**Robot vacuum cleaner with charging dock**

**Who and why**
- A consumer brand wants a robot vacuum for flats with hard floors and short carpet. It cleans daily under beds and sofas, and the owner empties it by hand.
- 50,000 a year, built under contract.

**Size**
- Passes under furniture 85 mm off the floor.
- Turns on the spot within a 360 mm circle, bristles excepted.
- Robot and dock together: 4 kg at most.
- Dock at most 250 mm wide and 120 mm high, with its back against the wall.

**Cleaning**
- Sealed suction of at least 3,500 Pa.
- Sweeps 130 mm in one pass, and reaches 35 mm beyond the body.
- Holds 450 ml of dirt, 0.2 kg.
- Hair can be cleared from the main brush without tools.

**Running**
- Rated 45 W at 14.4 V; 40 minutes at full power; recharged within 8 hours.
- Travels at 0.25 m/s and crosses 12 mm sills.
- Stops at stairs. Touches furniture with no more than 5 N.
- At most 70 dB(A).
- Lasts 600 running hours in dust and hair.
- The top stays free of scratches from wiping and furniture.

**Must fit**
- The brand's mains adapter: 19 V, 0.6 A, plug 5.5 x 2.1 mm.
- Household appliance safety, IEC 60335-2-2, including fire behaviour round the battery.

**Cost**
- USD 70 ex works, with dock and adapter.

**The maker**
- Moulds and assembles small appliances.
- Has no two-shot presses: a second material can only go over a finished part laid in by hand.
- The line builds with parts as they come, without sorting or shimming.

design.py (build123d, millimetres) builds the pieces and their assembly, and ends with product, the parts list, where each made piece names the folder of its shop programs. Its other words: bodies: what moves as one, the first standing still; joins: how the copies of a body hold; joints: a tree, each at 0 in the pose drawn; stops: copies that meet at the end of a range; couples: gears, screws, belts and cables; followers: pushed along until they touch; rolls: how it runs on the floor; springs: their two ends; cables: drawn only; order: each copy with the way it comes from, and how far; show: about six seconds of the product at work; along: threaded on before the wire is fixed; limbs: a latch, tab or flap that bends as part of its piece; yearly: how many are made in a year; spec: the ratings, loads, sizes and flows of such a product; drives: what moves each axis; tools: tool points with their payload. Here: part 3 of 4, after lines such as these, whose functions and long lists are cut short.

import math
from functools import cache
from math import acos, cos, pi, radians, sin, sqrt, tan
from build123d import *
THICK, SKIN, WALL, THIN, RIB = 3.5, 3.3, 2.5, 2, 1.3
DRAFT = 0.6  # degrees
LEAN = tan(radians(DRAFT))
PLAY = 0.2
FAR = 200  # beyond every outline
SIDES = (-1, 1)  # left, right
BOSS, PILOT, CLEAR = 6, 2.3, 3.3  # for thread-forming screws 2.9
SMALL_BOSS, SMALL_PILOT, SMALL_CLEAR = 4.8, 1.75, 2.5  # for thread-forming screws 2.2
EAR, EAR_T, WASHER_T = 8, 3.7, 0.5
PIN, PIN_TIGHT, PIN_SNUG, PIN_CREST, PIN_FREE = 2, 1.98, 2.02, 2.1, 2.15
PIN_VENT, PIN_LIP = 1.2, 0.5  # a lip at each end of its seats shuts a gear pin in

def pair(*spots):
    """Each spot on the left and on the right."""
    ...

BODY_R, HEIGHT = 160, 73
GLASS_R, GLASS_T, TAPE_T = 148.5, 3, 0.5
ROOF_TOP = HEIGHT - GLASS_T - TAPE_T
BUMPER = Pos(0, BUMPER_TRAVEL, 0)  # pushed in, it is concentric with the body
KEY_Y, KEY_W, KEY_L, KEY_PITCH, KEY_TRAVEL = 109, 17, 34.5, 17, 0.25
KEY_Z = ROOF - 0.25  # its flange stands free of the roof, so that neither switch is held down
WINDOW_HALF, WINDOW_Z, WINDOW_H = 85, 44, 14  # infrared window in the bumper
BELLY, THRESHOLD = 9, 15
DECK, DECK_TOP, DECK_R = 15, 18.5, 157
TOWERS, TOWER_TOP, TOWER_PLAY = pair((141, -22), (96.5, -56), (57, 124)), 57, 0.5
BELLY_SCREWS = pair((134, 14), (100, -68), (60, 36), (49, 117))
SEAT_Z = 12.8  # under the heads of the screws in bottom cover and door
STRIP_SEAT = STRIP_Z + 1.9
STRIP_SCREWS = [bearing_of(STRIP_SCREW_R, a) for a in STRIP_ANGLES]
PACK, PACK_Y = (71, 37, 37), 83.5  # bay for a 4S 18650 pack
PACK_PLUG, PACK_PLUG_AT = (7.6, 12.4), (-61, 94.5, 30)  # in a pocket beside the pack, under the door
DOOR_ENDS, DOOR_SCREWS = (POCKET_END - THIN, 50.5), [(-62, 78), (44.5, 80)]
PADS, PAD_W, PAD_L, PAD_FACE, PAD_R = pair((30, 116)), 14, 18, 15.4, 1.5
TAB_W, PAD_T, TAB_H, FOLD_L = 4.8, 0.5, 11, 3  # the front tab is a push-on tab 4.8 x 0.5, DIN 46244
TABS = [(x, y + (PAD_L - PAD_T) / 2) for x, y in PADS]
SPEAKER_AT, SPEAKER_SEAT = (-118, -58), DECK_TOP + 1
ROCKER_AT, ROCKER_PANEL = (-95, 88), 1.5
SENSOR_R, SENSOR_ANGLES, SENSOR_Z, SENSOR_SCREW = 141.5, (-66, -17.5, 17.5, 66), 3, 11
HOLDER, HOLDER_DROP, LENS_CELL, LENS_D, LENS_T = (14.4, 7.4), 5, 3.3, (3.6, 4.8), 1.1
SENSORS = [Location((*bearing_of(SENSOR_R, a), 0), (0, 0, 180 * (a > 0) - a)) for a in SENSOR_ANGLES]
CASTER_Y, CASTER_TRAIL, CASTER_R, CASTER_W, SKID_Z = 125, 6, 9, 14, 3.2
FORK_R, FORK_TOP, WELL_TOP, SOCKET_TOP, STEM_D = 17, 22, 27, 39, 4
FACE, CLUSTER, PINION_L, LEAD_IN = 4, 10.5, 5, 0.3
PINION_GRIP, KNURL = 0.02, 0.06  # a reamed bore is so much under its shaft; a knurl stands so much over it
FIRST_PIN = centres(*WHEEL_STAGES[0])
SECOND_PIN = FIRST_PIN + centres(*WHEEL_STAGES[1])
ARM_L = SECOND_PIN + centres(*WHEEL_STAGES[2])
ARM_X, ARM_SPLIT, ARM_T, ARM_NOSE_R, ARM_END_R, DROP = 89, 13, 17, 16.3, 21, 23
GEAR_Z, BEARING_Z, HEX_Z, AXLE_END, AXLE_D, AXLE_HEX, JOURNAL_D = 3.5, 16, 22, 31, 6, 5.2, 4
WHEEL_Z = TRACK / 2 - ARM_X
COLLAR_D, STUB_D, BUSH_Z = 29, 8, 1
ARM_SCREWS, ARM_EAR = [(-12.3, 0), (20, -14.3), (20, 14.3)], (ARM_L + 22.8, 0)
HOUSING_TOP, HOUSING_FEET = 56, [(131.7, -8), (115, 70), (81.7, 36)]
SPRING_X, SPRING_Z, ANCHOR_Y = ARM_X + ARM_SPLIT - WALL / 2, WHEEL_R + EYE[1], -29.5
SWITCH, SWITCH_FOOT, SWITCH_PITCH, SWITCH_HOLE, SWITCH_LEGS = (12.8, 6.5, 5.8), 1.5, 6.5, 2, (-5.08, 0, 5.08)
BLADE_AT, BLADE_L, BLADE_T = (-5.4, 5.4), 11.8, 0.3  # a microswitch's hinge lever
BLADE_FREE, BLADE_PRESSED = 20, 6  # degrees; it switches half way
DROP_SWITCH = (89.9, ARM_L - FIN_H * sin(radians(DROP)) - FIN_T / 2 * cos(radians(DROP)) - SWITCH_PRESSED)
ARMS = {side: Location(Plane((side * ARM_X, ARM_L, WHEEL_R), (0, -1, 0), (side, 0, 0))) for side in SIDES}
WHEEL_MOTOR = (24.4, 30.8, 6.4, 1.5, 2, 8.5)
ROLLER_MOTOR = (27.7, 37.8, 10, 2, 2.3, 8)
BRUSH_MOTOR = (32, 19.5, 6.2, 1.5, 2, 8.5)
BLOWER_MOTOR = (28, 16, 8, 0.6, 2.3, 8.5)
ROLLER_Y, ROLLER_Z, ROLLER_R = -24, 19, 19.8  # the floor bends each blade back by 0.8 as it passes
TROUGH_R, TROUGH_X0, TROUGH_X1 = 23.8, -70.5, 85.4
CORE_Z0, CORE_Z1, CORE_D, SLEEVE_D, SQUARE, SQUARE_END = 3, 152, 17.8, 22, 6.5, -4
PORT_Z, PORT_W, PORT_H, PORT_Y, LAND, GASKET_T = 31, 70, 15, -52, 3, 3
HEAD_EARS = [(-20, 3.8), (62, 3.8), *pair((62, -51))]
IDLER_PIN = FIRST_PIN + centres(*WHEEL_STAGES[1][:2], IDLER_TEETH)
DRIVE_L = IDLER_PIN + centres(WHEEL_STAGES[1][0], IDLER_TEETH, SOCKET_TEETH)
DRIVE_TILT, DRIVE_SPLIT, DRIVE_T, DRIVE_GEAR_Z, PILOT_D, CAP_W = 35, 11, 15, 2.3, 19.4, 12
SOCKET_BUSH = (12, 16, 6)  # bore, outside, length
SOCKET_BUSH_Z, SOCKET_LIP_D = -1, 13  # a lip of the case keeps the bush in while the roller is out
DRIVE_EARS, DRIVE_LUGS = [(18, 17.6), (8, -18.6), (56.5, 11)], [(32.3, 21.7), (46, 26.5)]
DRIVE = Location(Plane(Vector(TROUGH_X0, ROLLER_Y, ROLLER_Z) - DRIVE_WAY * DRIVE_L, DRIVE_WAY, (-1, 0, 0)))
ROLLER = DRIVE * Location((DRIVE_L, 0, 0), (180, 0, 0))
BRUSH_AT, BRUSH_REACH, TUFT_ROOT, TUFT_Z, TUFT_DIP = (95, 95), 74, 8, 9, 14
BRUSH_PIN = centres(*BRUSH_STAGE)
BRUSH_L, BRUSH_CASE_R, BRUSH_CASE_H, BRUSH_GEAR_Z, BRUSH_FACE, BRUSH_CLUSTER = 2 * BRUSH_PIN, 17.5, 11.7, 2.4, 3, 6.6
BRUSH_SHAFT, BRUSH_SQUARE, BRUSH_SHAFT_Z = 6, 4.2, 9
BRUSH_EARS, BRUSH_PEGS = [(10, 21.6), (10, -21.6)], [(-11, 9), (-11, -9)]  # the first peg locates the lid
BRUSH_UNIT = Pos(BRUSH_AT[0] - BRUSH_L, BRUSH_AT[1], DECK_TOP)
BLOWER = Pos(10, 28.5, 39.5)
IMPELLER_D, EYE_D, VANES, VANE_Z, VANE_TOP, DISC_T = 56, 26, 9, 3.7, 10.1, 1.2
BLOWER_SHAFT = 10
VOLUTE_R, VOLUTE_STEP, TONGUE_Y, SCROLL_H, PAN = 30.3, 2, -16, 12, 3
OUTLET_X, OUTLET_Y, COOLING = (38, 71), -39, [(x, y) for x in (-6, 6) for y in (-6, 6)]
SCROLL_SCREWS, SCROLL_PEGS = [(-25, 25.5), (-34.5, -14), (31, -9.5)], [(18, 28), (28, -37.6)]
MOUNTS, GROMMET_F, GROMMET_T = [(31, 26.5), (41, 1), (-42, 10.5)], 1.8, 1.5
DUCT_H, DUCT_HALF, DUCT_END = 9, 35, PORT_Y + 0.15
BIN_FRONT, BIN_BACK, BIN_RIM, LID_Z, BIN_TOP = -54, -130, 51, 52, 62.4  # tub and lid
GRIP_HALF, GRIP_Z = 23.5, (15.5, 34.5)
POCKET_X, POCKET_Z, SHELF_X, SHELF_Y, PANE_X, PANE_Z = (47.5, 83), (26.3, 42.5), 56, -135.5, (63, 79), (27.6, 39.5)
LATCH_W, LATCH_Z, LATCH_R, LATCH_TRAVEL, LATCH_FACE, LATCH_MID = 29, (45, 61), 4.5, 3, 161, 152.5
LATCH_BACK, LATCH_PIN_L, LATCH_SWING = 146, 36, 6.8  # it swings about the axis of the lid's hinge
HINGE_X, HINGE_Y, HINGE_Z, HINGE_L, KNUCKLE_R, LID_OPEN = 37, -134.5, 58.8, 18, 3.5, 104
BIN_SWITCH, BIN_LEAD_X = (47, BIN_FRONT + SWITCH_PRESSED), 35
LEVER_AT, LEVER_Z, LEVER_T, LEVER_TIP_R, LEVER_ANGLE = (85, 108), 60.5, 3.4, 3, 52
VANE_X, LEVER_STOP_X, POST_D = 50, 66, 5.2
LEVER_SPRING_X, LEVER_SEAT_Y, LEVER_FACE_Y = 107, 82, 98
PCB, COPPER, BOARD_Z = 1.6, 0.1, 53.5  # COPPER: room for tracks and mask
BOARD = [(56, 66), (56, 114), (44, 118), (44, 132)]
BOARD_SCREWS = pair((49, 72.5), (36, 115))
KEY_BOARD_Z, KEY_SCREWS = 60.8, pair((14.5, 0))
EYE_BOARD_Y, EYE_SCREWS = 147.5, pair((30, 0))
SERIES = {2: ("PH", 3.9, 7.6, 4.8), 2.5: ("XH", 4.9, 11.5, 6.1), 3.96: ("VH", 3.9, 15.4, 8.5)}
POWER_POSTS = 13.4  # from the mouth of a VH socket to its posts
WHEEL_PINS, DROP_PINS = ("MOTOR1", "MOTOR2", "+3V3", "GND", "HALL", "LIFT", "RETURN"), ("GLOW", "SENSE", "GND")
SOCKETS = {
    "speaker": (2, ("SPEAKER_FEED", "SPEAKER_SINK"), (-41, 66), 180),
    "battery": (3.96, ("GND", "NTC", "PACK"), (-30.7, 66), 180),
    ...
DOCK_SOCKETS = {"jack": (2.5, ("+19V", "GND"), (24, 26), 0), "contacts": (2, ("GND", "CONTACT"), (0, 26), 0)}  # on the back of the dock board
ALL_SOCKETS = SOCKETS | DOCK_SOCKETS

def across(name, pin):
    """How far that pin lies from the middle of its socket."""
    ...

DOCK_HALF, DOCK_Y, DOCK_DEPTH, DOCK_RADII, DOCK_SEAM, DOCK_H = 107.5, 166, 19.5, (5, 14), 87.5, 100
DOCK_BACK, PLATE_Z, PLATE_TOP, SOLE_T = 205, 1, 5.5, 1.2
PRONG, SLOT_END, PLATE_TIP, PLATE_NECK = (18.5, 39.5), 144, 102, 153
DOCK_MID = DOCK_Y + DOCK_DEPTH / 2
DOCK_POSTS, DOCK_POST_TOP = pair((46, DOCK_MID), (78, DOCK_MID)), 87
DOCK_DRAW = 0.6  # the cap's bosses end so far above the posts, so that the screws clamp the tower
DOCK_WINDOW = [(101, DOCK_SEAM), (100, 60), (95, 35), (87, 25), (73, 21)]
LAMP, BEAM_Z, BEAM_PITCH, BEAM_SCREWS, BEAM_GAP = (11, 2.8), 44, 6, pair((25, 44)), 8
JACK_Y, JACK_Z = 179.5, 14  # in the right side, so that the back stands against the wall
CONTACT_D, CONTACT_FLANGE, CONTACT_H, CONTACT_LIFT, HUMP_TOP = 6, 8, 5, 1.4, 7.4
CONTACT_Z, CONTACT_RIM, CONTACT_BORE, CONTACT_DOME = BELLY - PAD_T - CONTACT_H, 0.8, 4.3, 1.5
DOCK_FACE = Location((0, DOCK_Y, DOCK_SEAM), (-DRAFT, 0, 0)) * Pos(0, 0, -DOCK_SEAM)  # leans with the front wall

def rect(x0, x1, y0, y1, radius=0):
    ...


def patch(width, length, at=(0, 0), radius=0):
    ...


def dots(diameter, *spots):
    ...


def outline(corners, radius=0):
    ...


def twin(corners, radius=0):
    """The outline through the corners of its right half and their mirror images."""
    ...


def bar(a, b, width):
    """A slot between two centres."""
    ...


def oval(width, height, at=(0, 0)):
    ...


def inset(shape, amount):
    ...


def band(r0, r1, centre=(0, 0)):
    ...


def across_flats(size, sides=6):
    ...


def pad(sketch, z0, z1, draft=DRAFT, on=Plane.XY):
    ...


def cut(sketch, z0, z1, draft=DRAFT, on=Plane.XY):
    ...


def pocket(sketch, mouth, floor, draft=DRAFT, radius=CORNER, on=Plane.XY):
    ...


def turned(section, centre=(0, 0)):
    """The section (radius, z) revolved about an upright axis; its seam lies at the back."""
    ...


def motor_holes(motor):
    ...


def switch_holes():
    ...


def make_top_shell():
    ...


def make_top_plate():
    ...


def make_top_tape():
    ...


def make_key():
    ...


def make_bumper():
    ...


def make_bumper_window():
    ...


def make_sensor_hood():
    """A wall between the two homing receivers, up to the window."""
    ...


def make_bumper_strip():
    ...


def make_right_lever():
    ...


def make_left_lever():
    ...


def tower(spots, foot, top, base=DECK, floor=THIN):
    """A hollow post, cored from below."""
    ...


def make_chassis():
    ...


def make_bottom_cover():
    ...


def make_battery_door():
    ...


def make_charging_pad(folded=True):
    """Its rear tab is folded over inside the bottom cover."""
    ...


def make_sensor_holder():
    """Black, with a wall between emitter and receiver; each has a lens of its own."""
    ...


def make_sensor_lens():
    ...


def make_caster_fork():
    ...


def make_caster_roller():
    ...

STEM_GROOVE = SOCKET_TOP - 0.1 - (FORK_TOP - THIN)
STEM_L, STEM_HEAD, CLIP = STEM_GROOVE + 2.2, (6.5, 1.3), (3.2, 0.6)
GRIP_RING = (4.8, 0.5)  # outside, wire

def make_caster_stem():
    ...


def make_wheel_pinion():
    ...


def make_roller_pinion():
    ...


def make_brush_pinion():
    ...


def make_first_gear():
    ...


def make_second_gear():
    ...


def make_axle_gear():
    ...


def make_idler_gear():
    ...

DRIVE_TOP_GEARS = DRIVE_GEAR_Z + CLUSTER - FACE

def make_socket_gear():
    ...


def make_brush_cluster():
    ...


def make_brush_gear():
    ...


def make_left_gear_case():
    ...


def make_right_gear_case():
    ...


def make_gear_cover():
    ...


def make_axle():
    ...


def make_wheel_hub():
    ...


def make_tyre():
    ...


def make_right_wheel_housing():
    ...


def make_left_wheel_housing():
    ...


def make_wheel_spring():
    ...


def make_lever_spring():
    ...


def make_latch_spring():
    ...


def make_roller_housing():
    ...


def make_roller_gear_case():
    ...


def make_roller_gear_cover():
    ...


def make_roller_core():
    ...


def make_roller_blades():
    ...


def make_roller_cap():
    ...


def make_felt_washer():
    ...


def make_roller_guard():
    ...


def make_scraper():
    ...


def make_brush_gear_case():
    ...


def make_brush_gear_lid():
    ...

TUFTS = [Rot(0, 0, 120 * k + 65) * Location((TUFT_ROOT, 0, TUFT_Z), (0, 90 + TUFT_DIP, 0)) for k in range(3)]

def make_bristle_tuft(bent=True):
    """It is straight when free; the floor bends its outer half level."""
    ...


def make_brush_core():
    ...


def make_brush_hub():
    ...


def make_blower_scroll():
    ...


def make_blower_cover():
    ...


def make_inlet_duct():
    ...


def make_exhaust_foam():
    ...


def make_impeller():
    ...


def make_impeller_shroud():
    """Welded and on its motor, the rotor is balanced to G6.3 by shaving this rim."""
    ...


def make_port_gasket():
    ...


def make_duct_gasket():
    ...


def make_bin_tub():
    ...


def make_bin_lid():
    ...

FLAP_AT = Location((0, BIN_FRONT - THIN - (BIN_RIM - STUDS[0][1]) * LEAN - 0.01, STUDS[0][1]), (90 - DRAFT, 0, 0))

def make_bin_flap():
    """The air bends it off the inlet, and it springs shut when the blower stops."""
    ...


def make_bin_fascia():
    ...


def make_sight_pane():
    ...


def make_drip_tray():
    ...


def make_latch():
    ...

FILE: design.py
# ================================================================ dock
def dock_plan(wall=0, drop=0, more=0):
    """The tower's outline so far under the seam: its back spreads, and back and sides are more than a wall thick."""
    spread, back = drop * LEAN, DOCK_Y + DOCK_DEPTH + drop / (DOCK_SEAM - PLATE_TOP) * (DOCK_BACK - DOCK_Y - DOCK_DEPTH)
    with BuildSketch() as plan:
        add(rect(-DOCK_HALF - spread + wall + more, DOCK_HALF + spread - wall - more, DOCK_Y - spread + wall, back - wall - more))
        for end, radius in zip((0, -1), DOCK_RADII):
            fillet(plan.vertices().group_by(Axis.Y)[end], radius - wall + more * end)
    return plan.sketch


def tower_body(wall, more=0):
    return loft([Pos(0, 0, z) * dock_plan(wall, DOCK_SEAM - z, more).face() for z in (PLATE_TOP, DOCK_SEAM)], ruled=True, mode=Mode.PRIVATE)


def dock_window_outline(grow):
    right = [(x + grow, z - grow * (z < 30)) for x, z in DOCK_WINDOW]
    with BuildSketch() as sketch:
        with BuildLine():
            upper = ThreePointArc(*right[:3])
            lower = ThreePointArc(*right[2:])
            Line(lower @ 1, (0, right[-1][1]))
            Line(upper @ 0, (0, DOCK_SEAM))
            mirror(about=Plane.YZ)
        make_face()
    return sketch.sketch


def tower_room():
    return tower_body(WALL, THICK - WALL)


def make_dock_tower():
    with BuildPart() as body:
        add(tower_body(0))
        add(tower_room(), mode=Mode.SUBTRACT)
        cut(dock_plan(WALL + 0.1), DOCK_SEAM, DOCK_SEAM - 2.3, 0)  # for the cap's spigot
        cut(dock_window_outline(0), -DOCK_Y + 2, -DOCK_Y - WALL - 1, 0, Plane.XZ)
        cut(dots(8.2, (JACK_Y, JACK_Z)), DOCK_HALF - 5, FAR, 0, Plane.YZ)  # for a jack 5.5 x 2.1, M8
    return body.part


def make_dock_window():
    with BuildPart() as window:
        pad(dock_window_outline(-PLAY), -0.6, -WALL - 0.1, 0, Plane.XZ)
        pad(dock_window_outline(1.2) & rect(-FAR, FAR, 0, DOCK_SEAM - 3), -WALL - 0.1, -WALL - 1.2, 0, Plane.XZ)
        pad(dots(SMALL_BOSS, *BEAM_SCREWS), -WALL - 1.2, -WALL - 1.2 - BEAM_GAP, DRAFT, Plane.XZ)
        cut(dots(SMALL_PILOT, *BEAM_SCREWS), -WALL - 1.2, -WALL - 1.2 - BEAM_GAP, 0, Plane.XZ)
    return window.part


def make_dock_baffle():
    """Each outer emitter lies behind an edge, and lights only its own side; the middle one shines through a slit."""
    reach = BEAM_PITCH + 10
    cells = [patch(5, 9), *(rect(side * (BEAM_PITCH - 1.8), side * (reach + 0.5), -4.5, 4.5) for side in SIDES)]
    windows = [patch(1.1, 8), *(rect(side * BEAM_PITCH, side * reach, -4, 4) for side in SIDES)]
    with BuildPart() as baffle:
        pad(patch(2 * reach + 4, 12, radius=1), COPPER, BEAM_GAP)
        pad(oval(2 * BEAM_SCREWS[1][0] + 9, 9), COPPER, 1.5, 0)
        for cell in cells:
            pocket(cell, 0, BEAM_GAP - 1.2, radius=0.4)
        cut(Sketch() + windows, BEAM_GAP - 1.2, BEAM_GAP, 0)
        cut(dots(SMALL_BOSS + PLAY, *((x, 0) for x, z in BEAM_SCREWS)), 0, 1.5, 0)
    return baffle.part


def make_dock_cap():
    with BuildPart() as cap:
        pad(dock_plan(), DOCK_SEAM, DOCK_H)
        fillet(cap.edges().group_by(Axis.Z)[-1], 0.8)
        chamfer(cap.edges().group_by(Axis.Z)[0], 0.5)
        cut(dock_plan(WALL + 1.5), DOCK_SEAM, DOCK_H - WALL)
        pad(dock_plan(WALL + 0.3) - dock_plan(WALL + 1.5), DOCK_SEAM, DOCK_SEAM - 2, 0)  # spigot
        pad(dots(BOSS + 0.5, *DOCK_POSTS), DOCK_H - WALL, DOCK_POST_TOP + DOCK_DRAW, 1)
        cut(dots(PILOT + 0.1, *DOCK_POSTS), DOCK_POST_TOP, DOCK_H - THIN, 1)
        cut(oval(*LAMP, (0, DOCK_MID)), DOCK_H - WALL, DOCK_H, 0)
    return cap.part


def make_light_pipe():
    with BuildPart() as pipe:
        pad(oval(LAMP[0] - 0.1, LAMP[1] - 0.1), 0, WALL + 0.1, 0)
        pad(oval(LAMP[0] + 2, LAMP[1] + 1.6), 0, -1.2, 0)
        pad(oval(6, LAMP[1]), -1.2, -16)
    return pipe.part


def plate_outline():
    side = DOCK_HALF + 1.2
    return twin([(PRONG[0], SLOT_END), (PRONG[0], PLATE_TIP), (PRONG[1], PLATE_TIP), (PRONG[1], PLATE_NECK), (side, PLATE_NECK), (side, DOCK_BACK + 0.3)], 8)


def sole_outline(gap):
    return inset(plate_outline(), THIN + gap) & rect(-PRONG[1] + THIN + gap, PRONG[1] - THIN - gap, 0, DOCK_BACK - 15)


DOCK_WIRE_HOLE = (0, 186)


def make_dock_base():
    under, sole = PLATE_TOP - THIN, PLATE_Z + SOLE_T
    with BuildPart() as base:
        pad(plate_outline(), PLATE_Z, PLATE_TOP)
        chamfer(base.edges().group_by(Axis.Z)[-1], 0.6)
        cut(inset(plate_outline(), THIN), PLATE_Z, sole, 0)
        cut(sole_outline(1.2), sole, under, 0)  # room for the contacts' leads
        outer, inner = (dock_plan(WALL + gap, DOCK_SEAM - PLATE_TOP, THICK - WALL) for gap in (0.5, 2))
        pad(outer - inner, PLATE_TOP, PLATE_TOP + 1.2, 0)
        pad(dots(13, *PADS), PLATE_TOP, HUMP_TOP, 35)
        cut(dots(CONTACT_FLANGE + 0.4, *PADS), under, CONTACT_Z + CONTACT_RIM + CONTACT_LIFT, 0)
        for reach, top in ((4.5, PLATE_TOP - 0.4), (28, PLATE_TOP - 1)):  # each lead is soldered under its contact's flange, and rises with it
            cut(Sketch() + [bar((x, y), (x, y + reach), 2.4) for x, y in PADS], under, top, 0)
        cut(dots(CONTACT_D + 0.3, *PADS) + dots(6, DOCK_WIRE_HOLE), under, HUMP_TOP, 0)
        tower(DOCK_POSTS, 12.2, DOCK_POST_TOP, sole)
        cut(dots(CLEAR, *DOCK_POSTS), DOCK_POST_TOP - THIN, DOCK_POST_TOP, 0)
    return base.part


def make_dock_sole():
    with BuildPart() as sole:
        pad(sole_outline(0.15), 0, SOLE_T, 0)
        pad(dots(3, *PADS), SOLE_T, SOLE_T + 1.2, 0)
        pad(band(3, 4.5, PADS[0]) + band(3, 4.5, PADS[1]), 0, -PLATE_Z, 0)  # the floor bears the contacts' force
    return sole.part


def make_dock_contact():
    with BuildPart() as contact:
        pad(dots(CONTACT_D), 0, CONTACT_H, 0)
        fillet(contact.edges().sort_by(Axis.Z)[-1], CONTACT_DOME)
        pad(dots(CONTACT_FLANGE), 0, CONTACT_RIM, 0)
        cut(dots(CONTACT_BORE), 0, CONTACT_H - 1, 0)
    return contact.part


# ================================================================ circuit boards
def circuit_board(shape, holes, hole):
    with BuildPart() as board:
        pad(shape - dots(hole, *holes), 0, PCB, 0)
    return board.part


KEY_BOARD, EYE_BOARD, DROP_BOARD, DOCK_BOARD = (-19, 19, -21, 16), (-35, 35, -11, 11), (-9, 14, -4, 4), (-31, 31, DOCK_SOCKETS["jack"][2][1], 80)
# lands where leads are soldered on
KEY_LANDS = {pin: (SOCKETS["keys"][2][0] + across("keys", pin), 13) for pin in SOCKETS["keys"][1]}
EYE_LANDS = {pin: (SOCKETS["bumper"][2][0] + across("bumper", pin), 0) for pin in SOCKETS["bumper"][1]}
DROP_LANDS = {pin: (-7, 2.2 * (1 - k)) for k, pin in enumerate(DROP_PINS)}
BIN_LANDS = {"BIN": (12, -18.5), "GND": (14.5, -18.5)}


def make_main_board():
    posts = [(x - across(name, pin), y + POWER_POSTS) for name, (pitch, pins, (x, y), heading) in SOCKETS.items() if pitch > 3 for pin in pins]
    return circuit_board(twin(BOARD) - dots(1.7, *posts), BOARD_SCREWS, 3.2)


def make_key_board():
    return circuit_board(rect(*KEY_BOARD), KEY_SCREWS, 2.4)


def make_obstacle_board():
    return circuit_board(rect(*EYE_BOARD), EYE_SCREWS, 2.4)

def make_drop_board():
    return circuit_board(rect(*DROP_BOARD), [(SENSOR_SCREW, 0)], 2.4)


def make_dock_board():
    return circuit_board(rect(*DOCK_BOARD), BEAM_SCREWS, 2.4)


# ================================================================ bought parts
def stack(*steps, bore=0):
    """Cylinders on one axis: diameter, from, to."""
    with BuildPart() as part:
        for diameter, z0, z1 in steps:
            pad(dots(diameter), z0, z1, 0)
        if bore:
            cut(dots(bore), -FAR, FAR, 0)
    return part.part


def pan_screw(d, length, head, high, point):
    with BuildPart() as screw:
        add(turned(outline([(0, -length), (d / 2 - 0.4 * d * (point > 1) - 0.3 * (point < 1), -length), (d / 2, point - length), (d / 2, 0),
                            (head / 2, 0), (head / 2, 0.55 * high), (0.32 * head, high), (0, high)])))
        cut(patch(0.55 * head, 0.12 * head) + patch(0.12 * head, 0.55 * head), high, 0.45 * high, 0)
    return screw.part


def dowel(length):
    with BuildPart() as pin:
        pad(dots(PIN), 0, length, 0)
        chamfer(pin.edges().filter_by(GeomType.CIRCLE), 0.2)
    return pin.part


def grooved_pin(length, start, end):
    """Between start and end, three grooves raise crests that bite into the plastic."""
    with BuildPart() as pin:
        add(dowel(length))
        pad(dots(PIN_CREST), start, end, 0)
        with PolarLocations(PIN / 2, 3):
            cut(patch(0.4, 0.2), start, end, 0)
    return pin.part


def motor_can(motor, terminals=True, vents=()):
    d, length, boss, boss_h, shaft = motor[:5]
    with BuildPart() as can:
        pad(dots(d), 0, 3 - length, 0)
        fillet(can.edges().sort_by(Axis.Z)[-1], 0.8)
        pad(dots(d - 0.8), 3 - length, -length, 0)
        pad(dots(boss), 0, boss_h, 0)
        if terminals:
            pad(Sketch() + [patch(2.5, 0.5, (0, way * d / 3)) for way in SIDES], -length, -length - 2, 0)
        cut(dots(shaft + 0.04), boss_h, -length, 0)
        cut(dots(2.5, *motor_holes(motor)), 0, -3, 0)
        if vents:
            cut(dots(3.5, *vents), 0, -length, 0)
    return can.part


def motor_shaft(motor, front, back=0):
    """Its end is knurled for the pinion or the impeller, and drawn at the crests."""
    return stack((motor[4], back - motor[1], front), (motor[4] + KNURL, motor[3] + 0.5, front))


def make_encoder_board():
    end = -WHEEL_MOTOR[1] - 2
    with BuildPart() as board:
        pad(dots(22) - dots(4), end, end - 1.2, 0)
        pad(Sketch() + [patch(3, 1.5, spot) for spot in ((0, 7), (0, -7))] + patch(3, 10, (-8, 0)), end - 1.2, end - 4.2, 0)  # Hall sensors, socket
    return board.part


def make_encoder_magnet():
    end = -WHEEL_MOTOR[1] - 3.7
    return stack((11, end, end - 2.5), bore=WHEEL_MOTOR[4])


def make_battery_pack():
    r = PACK[1] / 4
    with BuildPart() as pack:
        cells = dots(2 * r + 0.4, *((y * (r - 0.2), PACK[2] / 2 + z * (r - 0.2)) for y in SIDES for z in SIDES))
        pad(cells + patch(PACK[1] - 4, 2 * r, (0, PACK[2] / 2)) + patch(2 * r, PACK[2] - 4, (0, PACK[2] / 2)), -PACK[0] / 2, PACK[0] / 2, 0, Plane.YZ)
    return pack.part


def make_optical_gate():
    with BuildPart() as gate:
        pad(patch(6.4, 4.2), 0, 4.9, 0)
        cut(patch(3, 5), 1, 4.9, 0)
    return gate.part


def socket(pitch, pins):
    """A side-entry socket whose mouth faces +y."""
    rim, deep, high = SERIES[pitch][1:]
    width = pitch * (pins - 1) + rim
    with BuildPart() as body:
        pad(rect(-width / 2, width / 2, -deep, 0), 0, high, 0)
        pad(rect(-width / 2 + 0.5, width / 2 - 0.5, 0, 2), 0.6, high - 0.4, 0)
    return body.part


def make_pack_socket():
    """Two wings snap over the roof of its pocket."""
    wing = [(PACK_PLUG[1] / 2, THIN + 0.05), (PACK_PLUG[1] / 2 + 0.7, THIN + 0.05), (PACK_PLUG[1] / 2, 6.5)]
    with BuildPart() as body:
        pad(patch(*PACK_PLUG), -6, 8, 0)
        pad(patch(PACK_PLUG[0] + 1.4, PACK_PLUG[1] + 2), -1, 0, 0)
        pad(patch(PACK_PLUG[0] - 1, PACK_PLUG[1] - 1), -10, -6, 0)
        pad(twin(wing), -2, 2, 0, Plane.YZ)
    return body.part


def make_receptacle():
    """Its origin lies at the end of the tab."""
    with BuildPart() as clip:
        pad(patch(TAB_W + 1, 2.2, radius=0.8), -6.3, 1, 0)
        pad(dots(2), 1, 7, 0)
        cut(patch(TAB_W + 0.1, PAD_T - 0.04), -6.3, 0.2, 0)
    return clip.part


def make_microswitch():
    length, high, thick = SWITCH
    with BuildPart() as case:
        pad(rect(-length / 2, length / 2, -SWITCH_FOOT, high - SWITCH_FOOT, 0.4) + patch(1.6, 1, BLADE_AT), 0, thick, 0)
        cut(dots(SWITCH_HOLE, *switch_holes()), 0, thick, 0)
        cut(patch(1.6, 1, BLADE_AT) + dots(1.1, BLADE_AT), 0.85, thick - 0.85, 0)
        pad(Sketch() + [rect(x - 0.25, x + 0.25, -SWITCH_FOOT, -5) for x in SWITCH_LEGS], thick / 2 - 0.6, thick / 2 + 0.6, 0)
    return case.part


def make_microswitch_lever():
    with BuildPart() as lever:
        pad(dots(1) + rect(0, BLADE_L, -BLADE_T / 2, BLADE_T / 2), 0.9, SWITCH[2] - 0.9, 0)
    return lever.part


def make_grip_ring():
    outer, wire = GRIP_RING
    with BuildPart() as ring:
        with BuildSketch(Plane.XZ):
            with Locations(((outer - wire) / 2, wire / 2)):
                Circle(wire / 2)
        revolve(axis=Axis.Z, revolution_arc=305)
    return ring.part


def make_jack():
    with BuildPart() as jack:
        add(stack((10, 0, 2), (8, 0, -8), (6.5, -8, -13)))
        cut(dots(5.9), 2, -8, 0)
        pad(dots(2), -9, 0, 0)
    return jack.part


def make_jack_nut():
    with BuildPart() as nut:
        pad(across_flats(11) - dots(8), 0, 2, 0)
    return nut.part


def make_dock_foot():
    with BuildPart() as foot:
        pad(dots(8), 0, -2.2, 15)
    return foot.part


# ================================================================ catalogue units
DC_MOTOR_D = 27.7  # can diameter
DC_MOTOR_FLATS = []  # thickness over the can's flats; none if it is round
DC_MOTOR_BODY = 37.8  # length of the can and its end cap
DC_MOTOR_CAP = 5.5  # length of the end cap
DC_MOTOR_TABS = 5  # length of the terminals behind it
DC_MOTOR_SHAFT = 2.3  # shaft diameter, round
DC_MOTOR_SHAFT_L = 12  # shaft's end from the front
DC_MOTOR_BOSS = 10  # boss round the shaft, diameter
DC_MOTOR_BOSS_H = 2  # boss height
DC_MOTOR_SCREWS = [-8, 8]  # threads in the front from the middle, along x; none if it is clamped
DC_MOTOR_THREAD = 2.5  # their thread
DC_MOTOR_VENTS = []  # cooling windows in the can, height; none if closed


def dc_motor_helper(width, top, length):
    with BuildSketch(Plane.XY.offset(top)) as outline:
        Circle(width / 2)
        for flats in DC_MOTOR_FLATS:
            Rectangle(width + 1, flats + width - DC_MOTOR_D, mode=Mode.INTERSECT)
    return extrude(outline.sketch, -length)


def make_dc_motor_motor():
    top = Align.CENTER, Align.CENTER, Align.MAX
    with BuildPart() as motor:
        add(dc_motor_helper(DC_MOTOR_D, 0, DC_MOTOR_BODY - DC_MOTOR_CAP))
        fillet(motor.faces().sort_by(Axis.Z)[-1].edges(), 0.9)  # the can is drawn from sheet
        add(dc_motor_helper(DC_MOTOR_D - 1, DC_MOTOR_CAP - DC_MOTOR_BODY, DC_MOTOR_CAP))  # plastic end cap
        Cylinder(DC_MOTOR_BOSS / 2, DC_MOTOR_BOSS_H, align=(Align.CENTER, Align.CENTER, Align.MIN))
        Cylinder(DC_MOTOR_SHAFT / 2 + 0.02, 2 * DC_MOTOR_BOSS_H + 2, mode=Mode.SUBTRACT)
        with Locations((0, 0, -DC_MOTOR_BODY)):
            Cylinder(DC_MOTOR_BOSS / 2, DC_MOTOR_TABS / 2, align=top)  # rear bearing
        with Locations((-DC_MOTOR_D * 0.33, 0, -DC_MOTOR_BODY), (DC_MOTOR_D * 0.33, 0, -DC_MOTOR_BODY)):
            Box(0.4, DC_MOTOR_D * 0.1, DC_MOTOR_TABS, align=top)  # terminals
        for x in DC_MOTOR_SCREWS:
            with Locations((x, 0, 0)):
                Cylinder(DC_MOTOR_THREAD / 2, 6, mode=Mode.SUBTRACT)
        for high in DC_MOTOR_VENTS:
            with Locations((0, DC_MOTOR_D / 2, -high), (0, -DC_MOTOR_D / 2, -high)):
                Box(DC_MOTOR_D * 0.35, 4, high, mode=Mode.SUBTRACT)
    return motor.part


def make_dc_motor_shaft():
    with BuildPart() as shaft:
        with Locations((0, 0, -DC_MOTOR_BOSS_H - 0.9)):
            Cylinder(DC_MOTOR_SHAFT / 2, DC_MOTOR_SHAFT_L + DC_MOTOR_BOSS_H + 0.9, align=(Align.CENTER, Align.CENTER, Align.MIN))
        chamfer(shaft.edges().group_by(Axis.Z)[-1], 0.2)
    return shaft.part


TACT_SWITCH_W = 6  # body, both ways
TACT_SWITCH_H = 4.3  # height of the button's top over the board
TACT_SWITCH_HB = 3.5  # height of the body over the board
TACT_SWITCH_BUTTON = 3.5  # button diameter
TACT_SWITCH_RIM = 4.3  # height of the button's round part; below H if a square head for a cap stands on it
TACT_SWITCH_SQ = 0.0  # side of the square head, 0 if none
TACT_SWITCH_PX = 8  # terminals apart along x, middle of hole or pad
TACT_SWITCH_PY = 4.5  # terminals apart along y
TACT_SWITCH_LEG = 0.7  # terminal width
TACT_SWITCH_PIN = 0  # terminal length below the board's top, 0 for surface mount
TACT_SWITCH_SPAN = 9  # width over the terminals


def make_tact_switch_body():
    side, pin = TACT_SWITCH_W / 2, TACT_SWITCH_PX / 2
    leg = [(side - 0.3, 1), (side - 0.3, 1.3), (side + 0.7, 1.3), (side + 0.7, 0.3), (TACT_SWITCH_SPAN / 2, 0.3), (TACT_SWITCH_SPAN / 2, 0), (side + 0.4, 0), (side + 0.4, 1)]
    if TACT_SWITCH_PIN:  # kinked, so that it holds in the board until it is soldered
        leg = [(side - 0.3, 1), (side - 0.3, 1.3), (pin + 0.15, 1.3), (pin + 0.15, 0), (TACT_SWITCH_SPAN / 2, -1), (pin + 0.15, -2), (pin + 0.1, -TACT_SWITCH_PIN),
               (pin - 0.1, -TACT_SWITCH_PIN), (pin - 0.15, -2), (TACT_SWITCH_SPAN / 2 - 0.3, -1), (pin - 0.15, 0), (pin - 0.15, 1)]
    with BuildPart() as body:
        with Locations((0, 0, (TACT_SWITCH_HB - 0.4) / 2)):
            Box(TACT_SWITCH_W, TACT_SWITCH_W, TACT_SWITCH_HB - 0.4)
        with Locations((0, 0, TACT_SWITCH_HB - 0.2)):
            Box(TACT_SWITCH_W - 0.3, TACT_SWITCH_W - 0.3, 0.4)  # the steel cover
        with Locations(*[(s * 0.38 * TACT_SWITCH_W, t * 0.38 * TACT_SWITCH_W, TACT_SWITCH_HB + 0.1) for s in (-1, 1) for t in (-1, 1)]):
            Cylinder(0.07 * TACT_SWITCH_W, 0.2)  # the pegs that rivet it on
        with Locations((0, 0, TACT_SWITCH_HB)):
            Cylinder(TACT_SWITCH_BUTTON / 2 + 0.1, 2.6, mode=Mode.SUBTRACT)
        for y in (-TACT_SWITCH_PY / 2, TACT_SWITCH_PY / 2):
            with BuildSketch(Plane.XZ.offset(y)):
                with BuildLine():
                    Polyline(*leg, close=True)
                make_face()
                mirror(about=Plane.YZ)
            extrude(amount=TACT_SWITCH_LEG / 2, both=True)
    return body.part


def make_tact_switch_button():
    with BuildPart() as button:
        with Locations((0, 0, TACT_SWITCH_HB - 0.8)):
            Cylinder(TACT_SWITCH_BUTTON / 2, TACT_SWITCH_RIM - TACT_SWITCH_HB + 0.8, align=(Align.CENTER, Align.CENTER, Align.MIN))
        chamfer(button.faces().sort_by(Axis.Z)[-1].edges(), 0.15)
        if TACT_SWITCH_SQ:
            with Locations((0, 0, (TACT_SWITCH_RIM + TACT_SWITCH_H) / 2)):
                Box(TACT_SWITCH_SQ, TACT_SWITCH_SQ, TACT_SWITCH_H - TACT_SWITCH_RIM)  # a cap presses onto it
    return button.part


ROCKER_SWITCH_L = 21  # rim length, in front of the panel
ROCKER_SWITCH_W = 15  # rim width
ROCKER_SWITCH_RIM = 2  # rim thickness
ROCKER_SWITCH_CUT_L = 19.2  # cut-out length
ROCKER_SWITCH_CUT_W = 13  # cut-out width
ROCKER_SWITCH_PANEL_MIN = 0.8  # thinnest panel
ROCKER_SWITCH_PANEL_MAX = 2.5  # thickest panel
ROCKER_SWITCH_DEPTH = 12.5  # body depth behind the panel's front, without the tabs
ROCKER_SWITCH_TILT = 10  # tilt of the rocker to either side
ROCKER_SWITCH_TAB_W = 4.8  # width of the push-on tabs
ROCKER_SWITCH_TAB_L = 7.5  # length of the tabs
ROCKER_SWITCH_TABS = [[0, 0], [7, 0]]  # tabs' places, x and y


def make_rocker_switch_housing():
    with BuildPart() as housing:
        with Locations((0, 0, ROCKER_SWITCH_RIM / 2)):
            Box(ROCKER_SWITCH_L, ROCKER_SWITCH_W, ROCKER_SWITCH_RIM)
        fillet(housing.edges().filter_by(Axis.Z), 1)
        chamfer(housing.faces().sort_by(Axis.Z)[-1].edges(), 0.5)
        with Locations((0, 0, -ROCKER_SWITCH_DEPTH / 2)):
            Box(ROCKER_SWITCH_CUT_L - 0.3, ROCKER_SWITCH_CUT_W - 0.3, ROCKER_SWITCH_DEPTH)
        with BuildSketch(Plane.XZ):  # snap wedges at both ends; their slopes take every panel thickness
            end = ROCKER_SWITCH_CUT_L / 2 - 0.2
            Polygon((end, -ROCKER_SWITCH_PANEL_MIN), (end + 0.75, -ROCKER_SWITCH_PANEL_MAX - 0.4), (end, -ROCKER_SWITCH_DEPTH * 0.65), align=None)
            mirror(about=Plane.YZ)
        extrude(amount=ROCKER_SWITCH_CUT_W * 0.22, both=True)
        with Locations((0, 0, -2.5 - ROCKER_SWITCH_L / 10)):  # well for the rocker
            Box(ROCKER_SWITCH_CUT_L - 2.3, ROCKER_SWITCH_CUT_W - 1.7, ROCKER_SWITCH_L, align=(Align.CENTER, Align.CENTER, Align.MIN), mode=Mode.SUBTRACT)
        with Locations(Location((0, 0, ROCKER_SWITCH_RIM / 2), (90, 0, 0))):
            Cylinder(0.65, ROCKER_SWITCH_CUT_W - 0.8, mode=Mode.SUBTRACT)  # the rocker's pivots snap in here
        with Locations(*[(x, y, -ROCKER_SWITCH_DEPTH - ROCKER_SWITCH_TAB_L / 2) for x, y in ROCKER_SWITCH_TABS]):
            Box(0.8, ROCKER_SWITCH_TAB_W, ROCKER_SWITCH_TAB_L)
        with Locations(*[Location((x, y, -ROCKER_SWITCH_DEPTH - ROCKER_SWITCH_TAB_L * 0.6), (0, 90, 0)) for x, y in ROCKER_SWITCH_TABS]):
            Cylinder(ROCKER_SWITCH_TAB_W / 7, 2, mode=Mode.SUBTRACT)
    return housing.part


def make_rocker_switch_rocker():
    r, slope = ROCKER_SWITCH_CUT_L / 2 - 1.3, math.tan(math.radians(ROCKER_SWITCH_TILT))
    top = ROCKER_SWITCH_RIM / 2 + 0.3  # height of the V's bottom above the pivot
    with BuildPart() as level:
        with BuildSketch(Plane.XZ):
            Circle(r)
            Polygon((0, top), (r, top + r * slope), (r, -2), (-r, -2), (-r, top + r * slope), align=None, mode=Mode.INTERSECT)
        extrude(amount=ROCKER_SWITCH_CUT_W / 2 - 1, both=True)
        with Locations(Location((0, 0, 0), (90, 0, 0))):
            Cylinder(0.6, ROCKER_SWITCH_CUT_W - 0.9)
        with BuildSketch(Plane(Location((0.55 * r, 0, top + 0.55 * r * slope), (0, -ROCKER_SWITCH_TILT, 0)))):
            Rectangle(r * 0.4, 0.6)  # I: on
        extrude(amount=-0.2, mode=Mode.SUBTRACT)
        with BuildSketch(Plane(Location((-0.55 * r, 0, top + 0.55 * r * slope), (0, ROCKER_SWITCH_TILT, 0)))):
            Circle(r * 0.2)  # O: off
            Circle(r * 0.2 - 0.5, mode=Mode.SUBTRACT)
        extrude(amount=-0.2, mode=Mode.SUBTRACT)
    with BuildPart() as rocker:
        with Locations(Location((0, 0, ROCKER_SWITCH_RIM / 2), (0, -ROCKER_SWITCH_TILT, 0))):
            add(level.part)
    return rocker.part


SPEAKER_D = 28  # outside diameter
SPEAKER_H = 5  # depth over all
SPEAKER_RIM = 2  # width of the gasket on the rim
SPEAKER_RIM_H = 0.6  # gasket thickness
SPEAKER_TRAY = 2.6  # basket depth, rim to floor
SPEAKER_FLOOR = 22  # diameter of the basket's floor
SPEAKER_CUP = 13.5  # magnet cup diameter
SPEAKER_VENT = 2.2  # vents in the floor


def make_speaker_basket():
    a, b, g = SPEAKER_D / 2 - SPEAKER_RIM - 0.8, SPEAKER_FLOOR / 2, -SPEAKER_RIM_H
    with BuildPart() as basket:
        with BuildSketch(Plane.XZ):  # 0.5 mm sheet, pressed to a tray with a flat rim
            with BuildLine():
                Polyline((0, -SPEAKER_TRAY), (b, -SPEAKER_TRAY), (a, g), (SPEAKER_D / 2, g), (SPEAKER_D / 2, g - 0.5), (a + 0.5, g - 0.5), (b + 0.4, -SPEAKER_TRAY - 0.5), (0, -SPEAKER_TRAY - 0.5), close=True)
            make_face()
        revolve(axis=Axis.Z)
        with PolarLocations((SPEAKER_CUP + SPEAKER_FLOOR) / 4, 6):
            Cylinder(SPEAKER_VENT / 2, 100, mode=Mode.SUBTRACT)
        with Locations((0, 0, -SPEAKER_H)):
            Cylinder(SPEAKER_CUP / 2, SPEAKER_H - SPEAKER_TRAY, align=(Align.CENTER, Align.CENTER, Align.MIN))  # the magnet in its cup
        fillet(basket.edges().group_by(Axis.Z)[0], 0.5)
    return basket.part


def make_speaker_cone():
    a, g, c = SPEAKER_D / 2 - SPEAKER_RIM, -SPEAKER_RIM_H, SPEAKER_CUP * 0.36
    roll, low = 0.07 * SPEAKER_D, -SPEAKER_TRAY + 0.6
    with BuildPart() as cone:
        with BuildSketch(Plane.XZ):  # rim, roll, cone and dome: one curve drawn twice, 0.25 mm apart
            with BuildLine():
                for up in (0, 0.25):
                    Line((a - 0.02, g + up), (a - 0.8, g + up))
                    ThreePointArc((a - 0.8, g + up), (a - 0.8 - roll / 2, g + up + 0.1 * roll), (a - 0.8 - roll, g + up))
                    Line((a - 0.8 - roll, g + up), (c, low + up))
                    ThreePointArc((c, low + up), (c / 2, low + up + 0.19 * c), (0, low + up + 0.25 * c))
                Line((a - 0.02, g), (a - 0.02, g + 0.25))
                Line((0, low + 0.25 * c), (0, low + 0.25 * c + 0.25))
            make_face()
        revolve(axis=Axis.Z)
    return cone.part


def make_speaker_gasket():
    with BuildPart() as gasket:
        Cylinder(SPEAKER_D / 2, SPEAKER_RIM_H, align=(Align.CENTER, Align.CENTER, Align.MAX))
        Cylinder(SPEAKER_D / 2 - SPEAKER_RIM, SPEAKER_RIM_H, align=(Align.CENTER, Align.CENTER, Align.MAX), mode=Mode.SUBTRACT)
    return gasket.part


def make_speaker_terminals():
    wide = (SPEAKER_FLOOR - SPEAKER_CUP) / 2 - 0.6
    with BuildPart() as terminals:
        with Locations((0, -(SPEAKER_FLOOR + SPEAKER_CUP) / 4, -SPEAKER_TRAY - 0.5)):
            Box(SPEAKER_CUP * 0.38, wide, 0.6, align=(Align.CENTER, Align.CENTER, Align.MAX))
        with Locations((-SPEAKER_CUP * 0.1, -(SPEAKER_FLOOR + SPEAKER_CUP) / 4, -SPEAKER_TRAY - 1.1), (SPEAKER_CUP * 0.1, -(SPEAKER_FLOOR + SPEAKER_CUP) / 4, -SPEAKER_TRAY - 1.1)):
            Cylinder(min(wide, SPEAKER_CUP * 0.2) * 0.4, 0.2, align=(Align.CENTER, Align.CENTER, Align.MAX))  # solder
    return terminals.part


# ================================================================ places
def from_above(spots, z, unit=Location()):
    return [unit * Pos(x, y, z) for x, y in spots]


def from_below(spots, z, unit=Location()):
    return [unit * Location((x, y, z), (180, 0, 0)) for x, y in spots]


def motor_screws(z):
    seats = {**{side: (WHEEL_MOTOR, ARMS[side]) for side in SIDES},
             "drive": (ROLLER_MOTOR, DRIVE), "brush": (BRUSH_MOTOR, BRUSH_DRIVE), "blower": (BLOWER_MOTOR, BLOWER_DRIVE)}
    return {role: from_above(motor_holes(motor), z, seat) for role, (motor, seat) in seats.items()}


def flipped(x, z):
    return Location((x, 0, z), (180, 0, 0))


ALONG_X, ALONG_Y, AGAINST_Y = Rot(0, 90, 0), Rot(-90, 0, 0), Rot(90, 0, 0)
WHEELS = [ARMS[side] * Pos(ARM_L, 0, WHEEL_Z) for side in SIDES]
BRUSH_DRIVE, BLOWER_DRIVE = BRUSH_UNIT * flipped(0, BRUSH_CASE_H), BLOWER * Pos(0, 0, -PAN)
BRUSH = Pos(*BRUSH_AT, 0)
EYE_BOARD_AT = BUMPER * Pos(0, EYE_BOARD_Y - PCB, WINDOW_Z) * ALONG_Y
JACK = Location((DOCK_HALF + (DOCK_SEAM - JACK_Z) * LEAN, JACK_Y, JACK_Z), (0, 90 - DRAFT, 0))
DOCK_BOARD_AT = DOCK_FACE * Pos(0, WALL + 1.2 + BEAM_GAP + PCB, 0) * AGAINST_Y
SWITCHES = [Location((-DROP_SWITCH[0], DROP_SWITCH[1], HOUSING_TOP + SWITCH[2]), (0, 180, 0)), Pos(*DROP_SWITCH, HOUSING_TOP),
            Location((*BIN_SWITCH, BIN_TOP - 0.5 - SWITCH[2]), (0, 0, 180))]
BLADES_AT = [place * Location((*BLADE_AT, 0), (0, 0, angle)) for place, angle in zip(SWITCHES, (BLADE_FREE, BLADE_FREE, BLADE_PRESSED))]
ROCKER = Location((*ROCKER_AT, DECK), (180, 0, 180))
ROLLER_END = Pos(TROUGH_X0 + CORE_Z1, ROLLER_Y, ROLLER_Z) * Plane.YZ.location
SPEAKER = Location((*SPEAKER_AT, SPEAKER_SEAT), (180, 0, 0))
ROLLER_MOTOR_AT = DRIVE * Rot(0, 0, 90)
TAB_END, HUB_FACE = BELLY - PAD_T + TAB_H, AXLE_END + 1.7
PANE_MID = sum(PANE_X) / 2, sum(PANE_Z) / 2
TACTS = from_above([(0, KEY_Y - KEY_PITCH / 2), (0, KEY_Y + KEY_PITCH / 2)], KEY_BOARD_Z + PCB)
MOUNT_TOP = GROMMET_T + GROMMET_F
PLUGS = {name: Location((*at, BOARD_Z + PCB), (0, 0, heading)) for name, (pitch, pins, at, heading) in SOCKETS.items()}
PLUGS |= {name: DOCK_BOARD_AT * Location((*at, 0), (180, 0, 0)) for name, (pitch, pins, at, heading) in DOCK_SOCKETS.items()}
SOCKET_KINDS = {name: (pitch, len(pins)) for name, (pitch, pins, at, heading) in ALL_SOCKETS.items()}
SOCKET_PIECES = {name: f"Socket {SERIES[pitch][0]}{pins}" for name, (pitch, pins) in SOCKET_KINDS.items()}

# the screws of each size, by what they hold
FASTENERS = {
    "Screw": {
        "shell": from_below(TOWERS, TOWER_TOP - THIN),
        "housings": from_above(pair(*HOUSING_FEET), DECK_TOP + EAR_T),
        "head": from_above(HEAD_EARS, DECK_TOP + EAR_T),
        "brush case": from_above(BRUSH_EARS, BRUSH_CASE_H, BRUSH_UNIT),
        "board": from_above(BOARD_SCREWS, BOARD_Z + PCB),
        "cover": from_below(BELLY_SCREWS, SEAT_Z),
        "door": from_below(DOOR_SCREWS, SEAT_Z),
        "dock": from_below(DOCK_POSTS, DOCK_POST_TOP - THIN)},
    "Gear case screw": {
        **{side: from_above(ARM_SCREWS, ARM_T, ARMS[side]) + from_above([ARM_EAR], ARM_T - THIN, ARMS[side]) for side in SIDES},
        "drive": from_above(DRIVE_EARS, DRIVE_GEAR_Z + CLUSTER + PLAY, DRIVE),
        "strip": from_below(STRIP_SCREWS, STRIP_SEAT, BUMPER)},
    "Small screw": {
        "drive": from_above(DRIVE_LUGS, THIN, DRIVE),
        "scroll": from_above(SCROLL_SCREWS, SCROLL_H + THIN, BLOWER),
        "sensors": [place * Pos(SENSOR_SCREW, 0, DECK_TOP + SENSOR_Z + PCB) for place in SENSORS],
        "keys": from_below(KEY_SCREWS, KEY_BOARD_Z, Pos(0, KEY_Y, 0)),
        "eyes": from_below(EYE_SCREWS, 0, EYE_BOARD_AT),
        "brush": from_below([BRUSH_AT], BRUSH_SHAFT_Z - 1.5),
        "beams": from_below(BEAM_SCREWS, 0, DOCK_BOARD_AT),
        "blower": from_above(MOUNTS, MOUNT_TOP + WASHER_T, BLOWER),
        "levers": from_below(pair(LEVER_AT), LEVER_Z - PLAY - WASHER_T)},
    "Motor screw": motor_screws(THIN + WASHER_T),
    "Spring washer": motor_screws(THIN) | {("hub", side): from_above([(ARM_L, 0)], HUB_FACE, ARMS[side]) for side in SIDES},
    "Washer": {
        "blower": from_above(MOUNTS, MOUNT_TOP, BLOWER),
        "levers": from_below(pair(LEVER_AT), LEVER_Z - PLAY)},
}


def places(piece):
    return [place for group in FASTENERS[piece].values() for place in group]


def those(piece, role):
    """The names of the fasteners that do one job."""
    roles = [name for name, group in FASTENERS[piece].items() for _ in group]
    return [f"{piece}-{k}" for k, name in enumerate(roles, 1) if name == role]


def sockets(pitch, pins):
    body = socket(pitch, pins)
    return [PLUGS[name] * body for name, kind in SOCKET_KINDS.items() if kind == (pitch, pins)]


def copies(part, spots):
    return [place * part for place in spots]


def on_arms(part, *spots):
    return [ARMS[side] * spot * part for side in SIDES for spot in spots or [Location()]]


if __name__ == "__main__":
    first_gear, wheel_pin, washer = make_first_gear(), dowel(16), stack((6, 0, WASHER_T), bore=2.7)
    assembly = Compound(children=[
        Location() * make_chassis(),  # Chassis-1
        Location() * make_bottom_cover(),  # Bottom cover-1
        Location() * make_battery_door(),  # Battery door-1
        Pos(0, PACK_Y, BELLY + WALL) * make_battery_pack(),  # Battery pack-1
        Pos(*PACK_PLUG_AT) * make_pack_socket(),  # Pack socket-1
        *copies(make_charging_pad(), from_above(PADS, BELLY - PAD_T)),  # Charging pad
        *copies(make_receptacle(), from_above(TABS, TAB_END)),  # Receptacle
        Location() * make_top_shell(),  # Top shell-1
        Pos(0, 0, ROOF_TOP) * make_top_tape(),  # Top tape-1
        Pos(0, 0, HEIGHT - GLASS_T) * make_top_plate(),  # Top plate-1
        Pos(0, KEY_Y, KEY_Z) * make_key(),  # Key-1
        Pos(0, KEY_Y, KEY_BOARD_Z) * make_key_board(),  # Key board-1
        *copies(make_tact_switch_body(), TACTS),  # Key switch
        *copies(make_tact_switch_button(), TACTS),  # Key switch button
        BUMPER * make_bumper(),  # Bumper-1
        BUMPER * make_bumper_window(),  # Bumper window-1
        BUMPER * make_bumper_strip(),  # Bumper strip-1
        EYE_BOARD_AT * Pos(0, 0, PCB) * make_sensor_hood(),  # Sensor hood-1
        EYE_BOARD_AT * make_obstacle_board(),  # Obstacle board-1
        Pos(-LEVER_AT[0], LEVER_AT[1], LEVER_Z) * make_left_lever(),  # Left lever-1
        Pos(*LEVER_AT, LEVER_Z) * make_right_lever(),  # Right lever-1
        *copies(make_lever_spring(), [Pos(x, y, LEVER_Z + LEVER_T / 2) * ALONG_Y for x, y in pair((LEVER_SPRING_X, LEVER_SEAT_Y))]),  # Lever spring
        Pos(0, 0, BOARD_Z) * make_main_board(),  # Main board-1
        *copies(make_optical_gate(), from_above(pair((VANE_X, LEVER_AT[1])), BOARD_Z + PCB)),  # Optical gate
        *sockets(2, 2),  # Socket PH2
        *sockets(2, 3),  # Socket PH3
        *sockets(2, 5),  # Socket PH5
        *sockets(2, 7),  # Socket PH7
        *sockets(2.5, 2),  # Socket XH2
        *sockets(2.5, 4),  # Socket XH4
        *sockets(3.96, 2),  # Socket VH2
        *sockets(3.96, 3),  # Socket VH3
        *copies(make_sensor_holder(), [place * Pos(0, 0, DECK_TOP) for place in SENSORS]),  # Sensor holder
        *copies(make_sensor_lens(), [place * Pos(side * LENS_CELL, 0, DECK_TOP - HOLDER_DROP + LENS_T) for place in SENSORS for side in SIDES]),  # Sensor lens
        *copies(make_drop_board(), [place * Pos(0, 0, DECK_TOP + SENSOR_Z) for place in SENSORS]),  # Drop board
        SPEAKER * make_speaker_basket(),  # Speaker basket-1
        SPEAKER * make_speaker_cone(),  # Speaker cone-1
        SPEAKER * make_speaker_gasket(),  # Speaker gasket-1
        SPEAKER * make_speaker_terminals(),  # Speaker terminals-1
        ROCKER * make_rocker_switch_housing(),  # Master switch-1
        ROCKER * Location((0, 0, ROCKER_SWITCH_RIM / 2), (0, 2 * ROCKER_SWITCH_TILT, 0)) * Pos(0, 0, -ROCKER_SWITCH_RIM / 2) * make_rocker_switch_rocker(),  # Master switch rocker-1
        *copies(make_microswitch(), SWITCHES),  # Microswitch
        *copies(make_microswitch_lever(), BLADES_AT),  # Microswitch lever
        Pos(0, CASTER_Y, 0) * make_caster_fork(),  # Caster fork-1
        Pos(0, CASTER_Y, FORK_TOP - THIN) * make_caster_stem(),  # Caster stem-1
        Pos(0, CASTER_Y, FORK_TOP - THIN + STEM_GROOVE + CLIP[1] - GRIP_RING[1]) * make_grip_ring(),  # Stem clip-1
        Pos(0, CASTER_Y - CASTER_TRAIL, CASTER_R) * ALONG_X * make_caster_roller(),  # Caster roller-1
        Pos(-10, CASTER_Y - CASTER_TRAIL, CASTER_R) * ALONG_X * grooved_pin(20, 17.4, 19.8),  # Caster pin-1
        Location() * make_left_wheel_housing(),  # Left wheel housing-1
        Location() * make_right_wheel_housing(),  # Right wheel housing-1
        *copies(make_wheel_spring(), [Pos(x, y, SPRING_Z) * ALONG_Y for x, y in pair((SPRING_X, ANCHOR_Y))]),  # Wheel spring
        ARMS[-1] * make_left_gear_case(),  # Left gear case-1
        ARMS[1] * make_right_gear_case(),  # Right gear case-1
        *on_arms(make_gear_cover()),  # Gear cover
        *on_arms(motor_can(WHEEL_MOTOR)),  # Wheel motor
        *on_arms(motor_shaft(WHEEL_MOTOR, 8.5, -6.5)),  # Wheel motor shaft
        *on_arms(make_encoder_board()),  # Encoder board
        *on_arms(make_encoder_magnet()),  # Encoder magnet
        *on_arms(make_wheel_pinion(), Pos(0, 0, GEAR_Z - 0.5)),  # Wheel pinion
        *on_arms(wheel_pin, Pos(FIRST_PIN, 0, PIN_LIP), Pos(SECOND_PIN, 0, PIN_LIP)),  # Gear pin
        *on_arms(first_gear, Pos(FIRST_PIN, 0, GEAR_Z)),  # First gear
        *on_arms(make_second_gear(), flipped(SECOND_PIN, GEAR_Z + CLUSTER)),  # Second gear
        *on_arms(make_axle_gear(), Pos(ARM_L, 0, 0)),  # Axle gear
        *on_arms(make_axle(), Pos(ARM_L, 0, 0)),  # Axle
        *on_arms(stack((8, 0, 3), bore=JOURNAL_D), Pos(ARM_L, 0, BUSH_Z)),  # Axle bush
        *on_arms(stack((13, 0, 5), bore=8.3), Pos(ARM_L, 0, BEARING_Z)),  # Axle bearing outer
        *on_arms(stack((8.2, 0, 5), bore=AXLE_D), Pos(ARM_L, 0, BEARING_Z)),  # Axle bearing inner
        *copies(make_wheel_hub(), WHEELS),  # Wheel hub
        *copies(make_tyre(), WHEELS),  # Tyre
        *on_arms(pan_screw(2.5, 6, 5, 2.1, 0.3), Pos(ARM_L, 0, HUB_FACE + WASHER_T)),  # Hub screw
        Location() * make_roller_housing(),  # Roller housing-1
        DRIVE * make_roller_gear_case(),  # Roller gear case-1
        DRIVE * make_roller_gear_cover(),  # Roller gear cover-1
        ROLLER_MOTOR_AT * make_dc_motor_motor(),  # Roller motor-1
        ROLLER_MOTOR_AT * make_dc_motor_shaft(),  # Roller motor shaft-1
        DRIVE * Pos(0, 0, DRIVE_GEAR_Z) * make_roller_pinion(),  # Roller pinion-1
        *copies(dowel(14), from_above([(FIRST_PIN, 0), (IDLER_PIN, 0)], PIN_LIP, DRIVE)),  # Drive pin
        DRIVE * Pos(FIRST_PIN, 0, DRIVE_GEAR_Z) * first_gear,  # First gear-3
        DRIVE * Pos(IDLER_PIN, 0, DRIVE_TOP_GEARS) * make_idler_gear(),  # Idler gear-1
        DRIVE * Pos(DRIVE_L, 0, 0) * make_socket_gear(),  # Socket gear-1
        DRIVE * Pos(DRIVE_L, 0, SOCKET_BUSH_Z) * stack((SOCKET_BUSH[1], 0, SOCKET_BUSH[2]), bore=SOCKET_BUSH[0]),  # Socket bush-1
        ROLLER * make_roller_core(),  # Roller core-1
        ROLLER * make_roller_blades(),  # Roller blades-1
        ROLLER * Pos(0, 0, THIN) * make_felt_washer(),  # Felt washer-1
        ROLLER_END * Pos(0, 0, -4) * stack((13, 0, 4), bore=7.7),  # Roller bearing outer-1

        ROLLER_END * Pos(0, 0, -4) * stack((7.6, 0, 4), bore=5),  # Roller bearing inner-1
        ROLLER_END * make_roller_cap(),  # Roller cap-1
        Location() * make_roller_guard(),  # Roller guard-1
        Location() * make_scraper(),  # Scraper-1
        Pos(0, PORT_Y, 0) * AGAINST_Y * make_port_gasket(),  # Port gasket-1
        BRUSH_UNIT * make_brush_gear_case(),  # Brush gear case-1
        BRUSH_UNIT * make_brush_gear_lid(),  # Brush gear lid-1
        BRUSH_DRIVE * motor_can(BRUSH_MOTOR),  # Brush motor-1
        BRUSH_DRIVE * motor_shaft(BRUSH_MOTOR, 7.5),  # Brush motor shaft-1
        BRUSH_DRIVE * Pos(0, 0, THIN + PLAY) * make_brush_pinion(),  # Brush pinion-1
        BRUSH_UNIT * flipped(BRUSH_PIN, BRUSH_CASE_H - PIN_LIP) * dowel(10),  # Brush pin-1
        BRUSH_UNIT * flipped(BRUSH_PIN, BRUSH_GEAR_Z + BRUSH_CLUSTER) * make_brush_cluster(),  # Brush cluster-1
        BRUSH_UNIT * Pos(BRUSH_L, 0, 0) * make_brush_gear(),  # Brush gear-1
        BRUSH * make_brush_core(),  # Brush core-1
        BRUSH * make_brush_hub(),  # Brush hub-1
        *copies(make_bristle_tuft(), [BRUSH * tuft for tuft in TUFTS]),  # Bristle tuft
        BLOWER * make_blower_scroll(),  # Blower scroll-1
        BLOWER * Pos(0, 0, SCROLL_H) * make_blower_cover(),  # Blower cover-1
        BLOWER * Pos(0, 0, SCROLL_H + THIN) * make_inlet_duct(),  # Inlet duct-1
        Pos(0, DUCT_END, 0) * AGAINST_Y * make_duct_gasket(),  # Duct gasket-1
        Location() * make_exhaust_foam(),  # Exhaust foam-1
        BLOWER_DRIVE * motor_can(BLOWER_MOTOR, terminals=False, vents=COOLING),  # Blower motor-1
        BLOWER_DRIVE * motor_shaft(BLOWER_MOTOR, BLOWER_SHAFT),  # Blower motor shaft-1
        BLOWER * make_impeller(),  # Impeller-1
        BLOWER * Pos(0, 0, VANE_TOP) * make_impeller_shroud(),  # Impeller shroud-1
        *copies(stack((12, -GROMMET_F, 0), (8, 0, GROMMET_T), (12, GROMMET_T, MOUNT_TOP), bore=5), from_above(MOUNTS, 0, BLOWER)),  # Grommet
        Location() * make_bin_tub(),  # Bin tub-1
        Location() * make_bin_fascia(),  # Bin fascia-1
        Location() * make_drip_tray(),  # Drip tray-1
        *copies(make_sight_pane(), [Pos(side * PANE_MID[0], BIN_BACK - 0.05, PANE_MID[1]) * Rot(-90, 0, 0) * Pos(0, 0, -1) for side in SIDES]),  # Sight pane
        FLAP_AT * make_bin_flap(),  # Bin flap-1
        Location() * make_latch(),  # Latch-1
        Pos(-LATCH_PIN_L / 2, HINGE_Y, HINGE_Z) * ALONG_X * grooved_pin(LATCH_PIN_L, LATCH_PIN_L - 2.8, LATCH_PIN_L - 0.2),  # Latch pin-1
        Pos(0, -LATCH_MID, GRIP_Z[1] + THIN) * make_latch_spring(),  # Latch spring-1
        Location() * make_bin_lid(),  # Bin lid-1
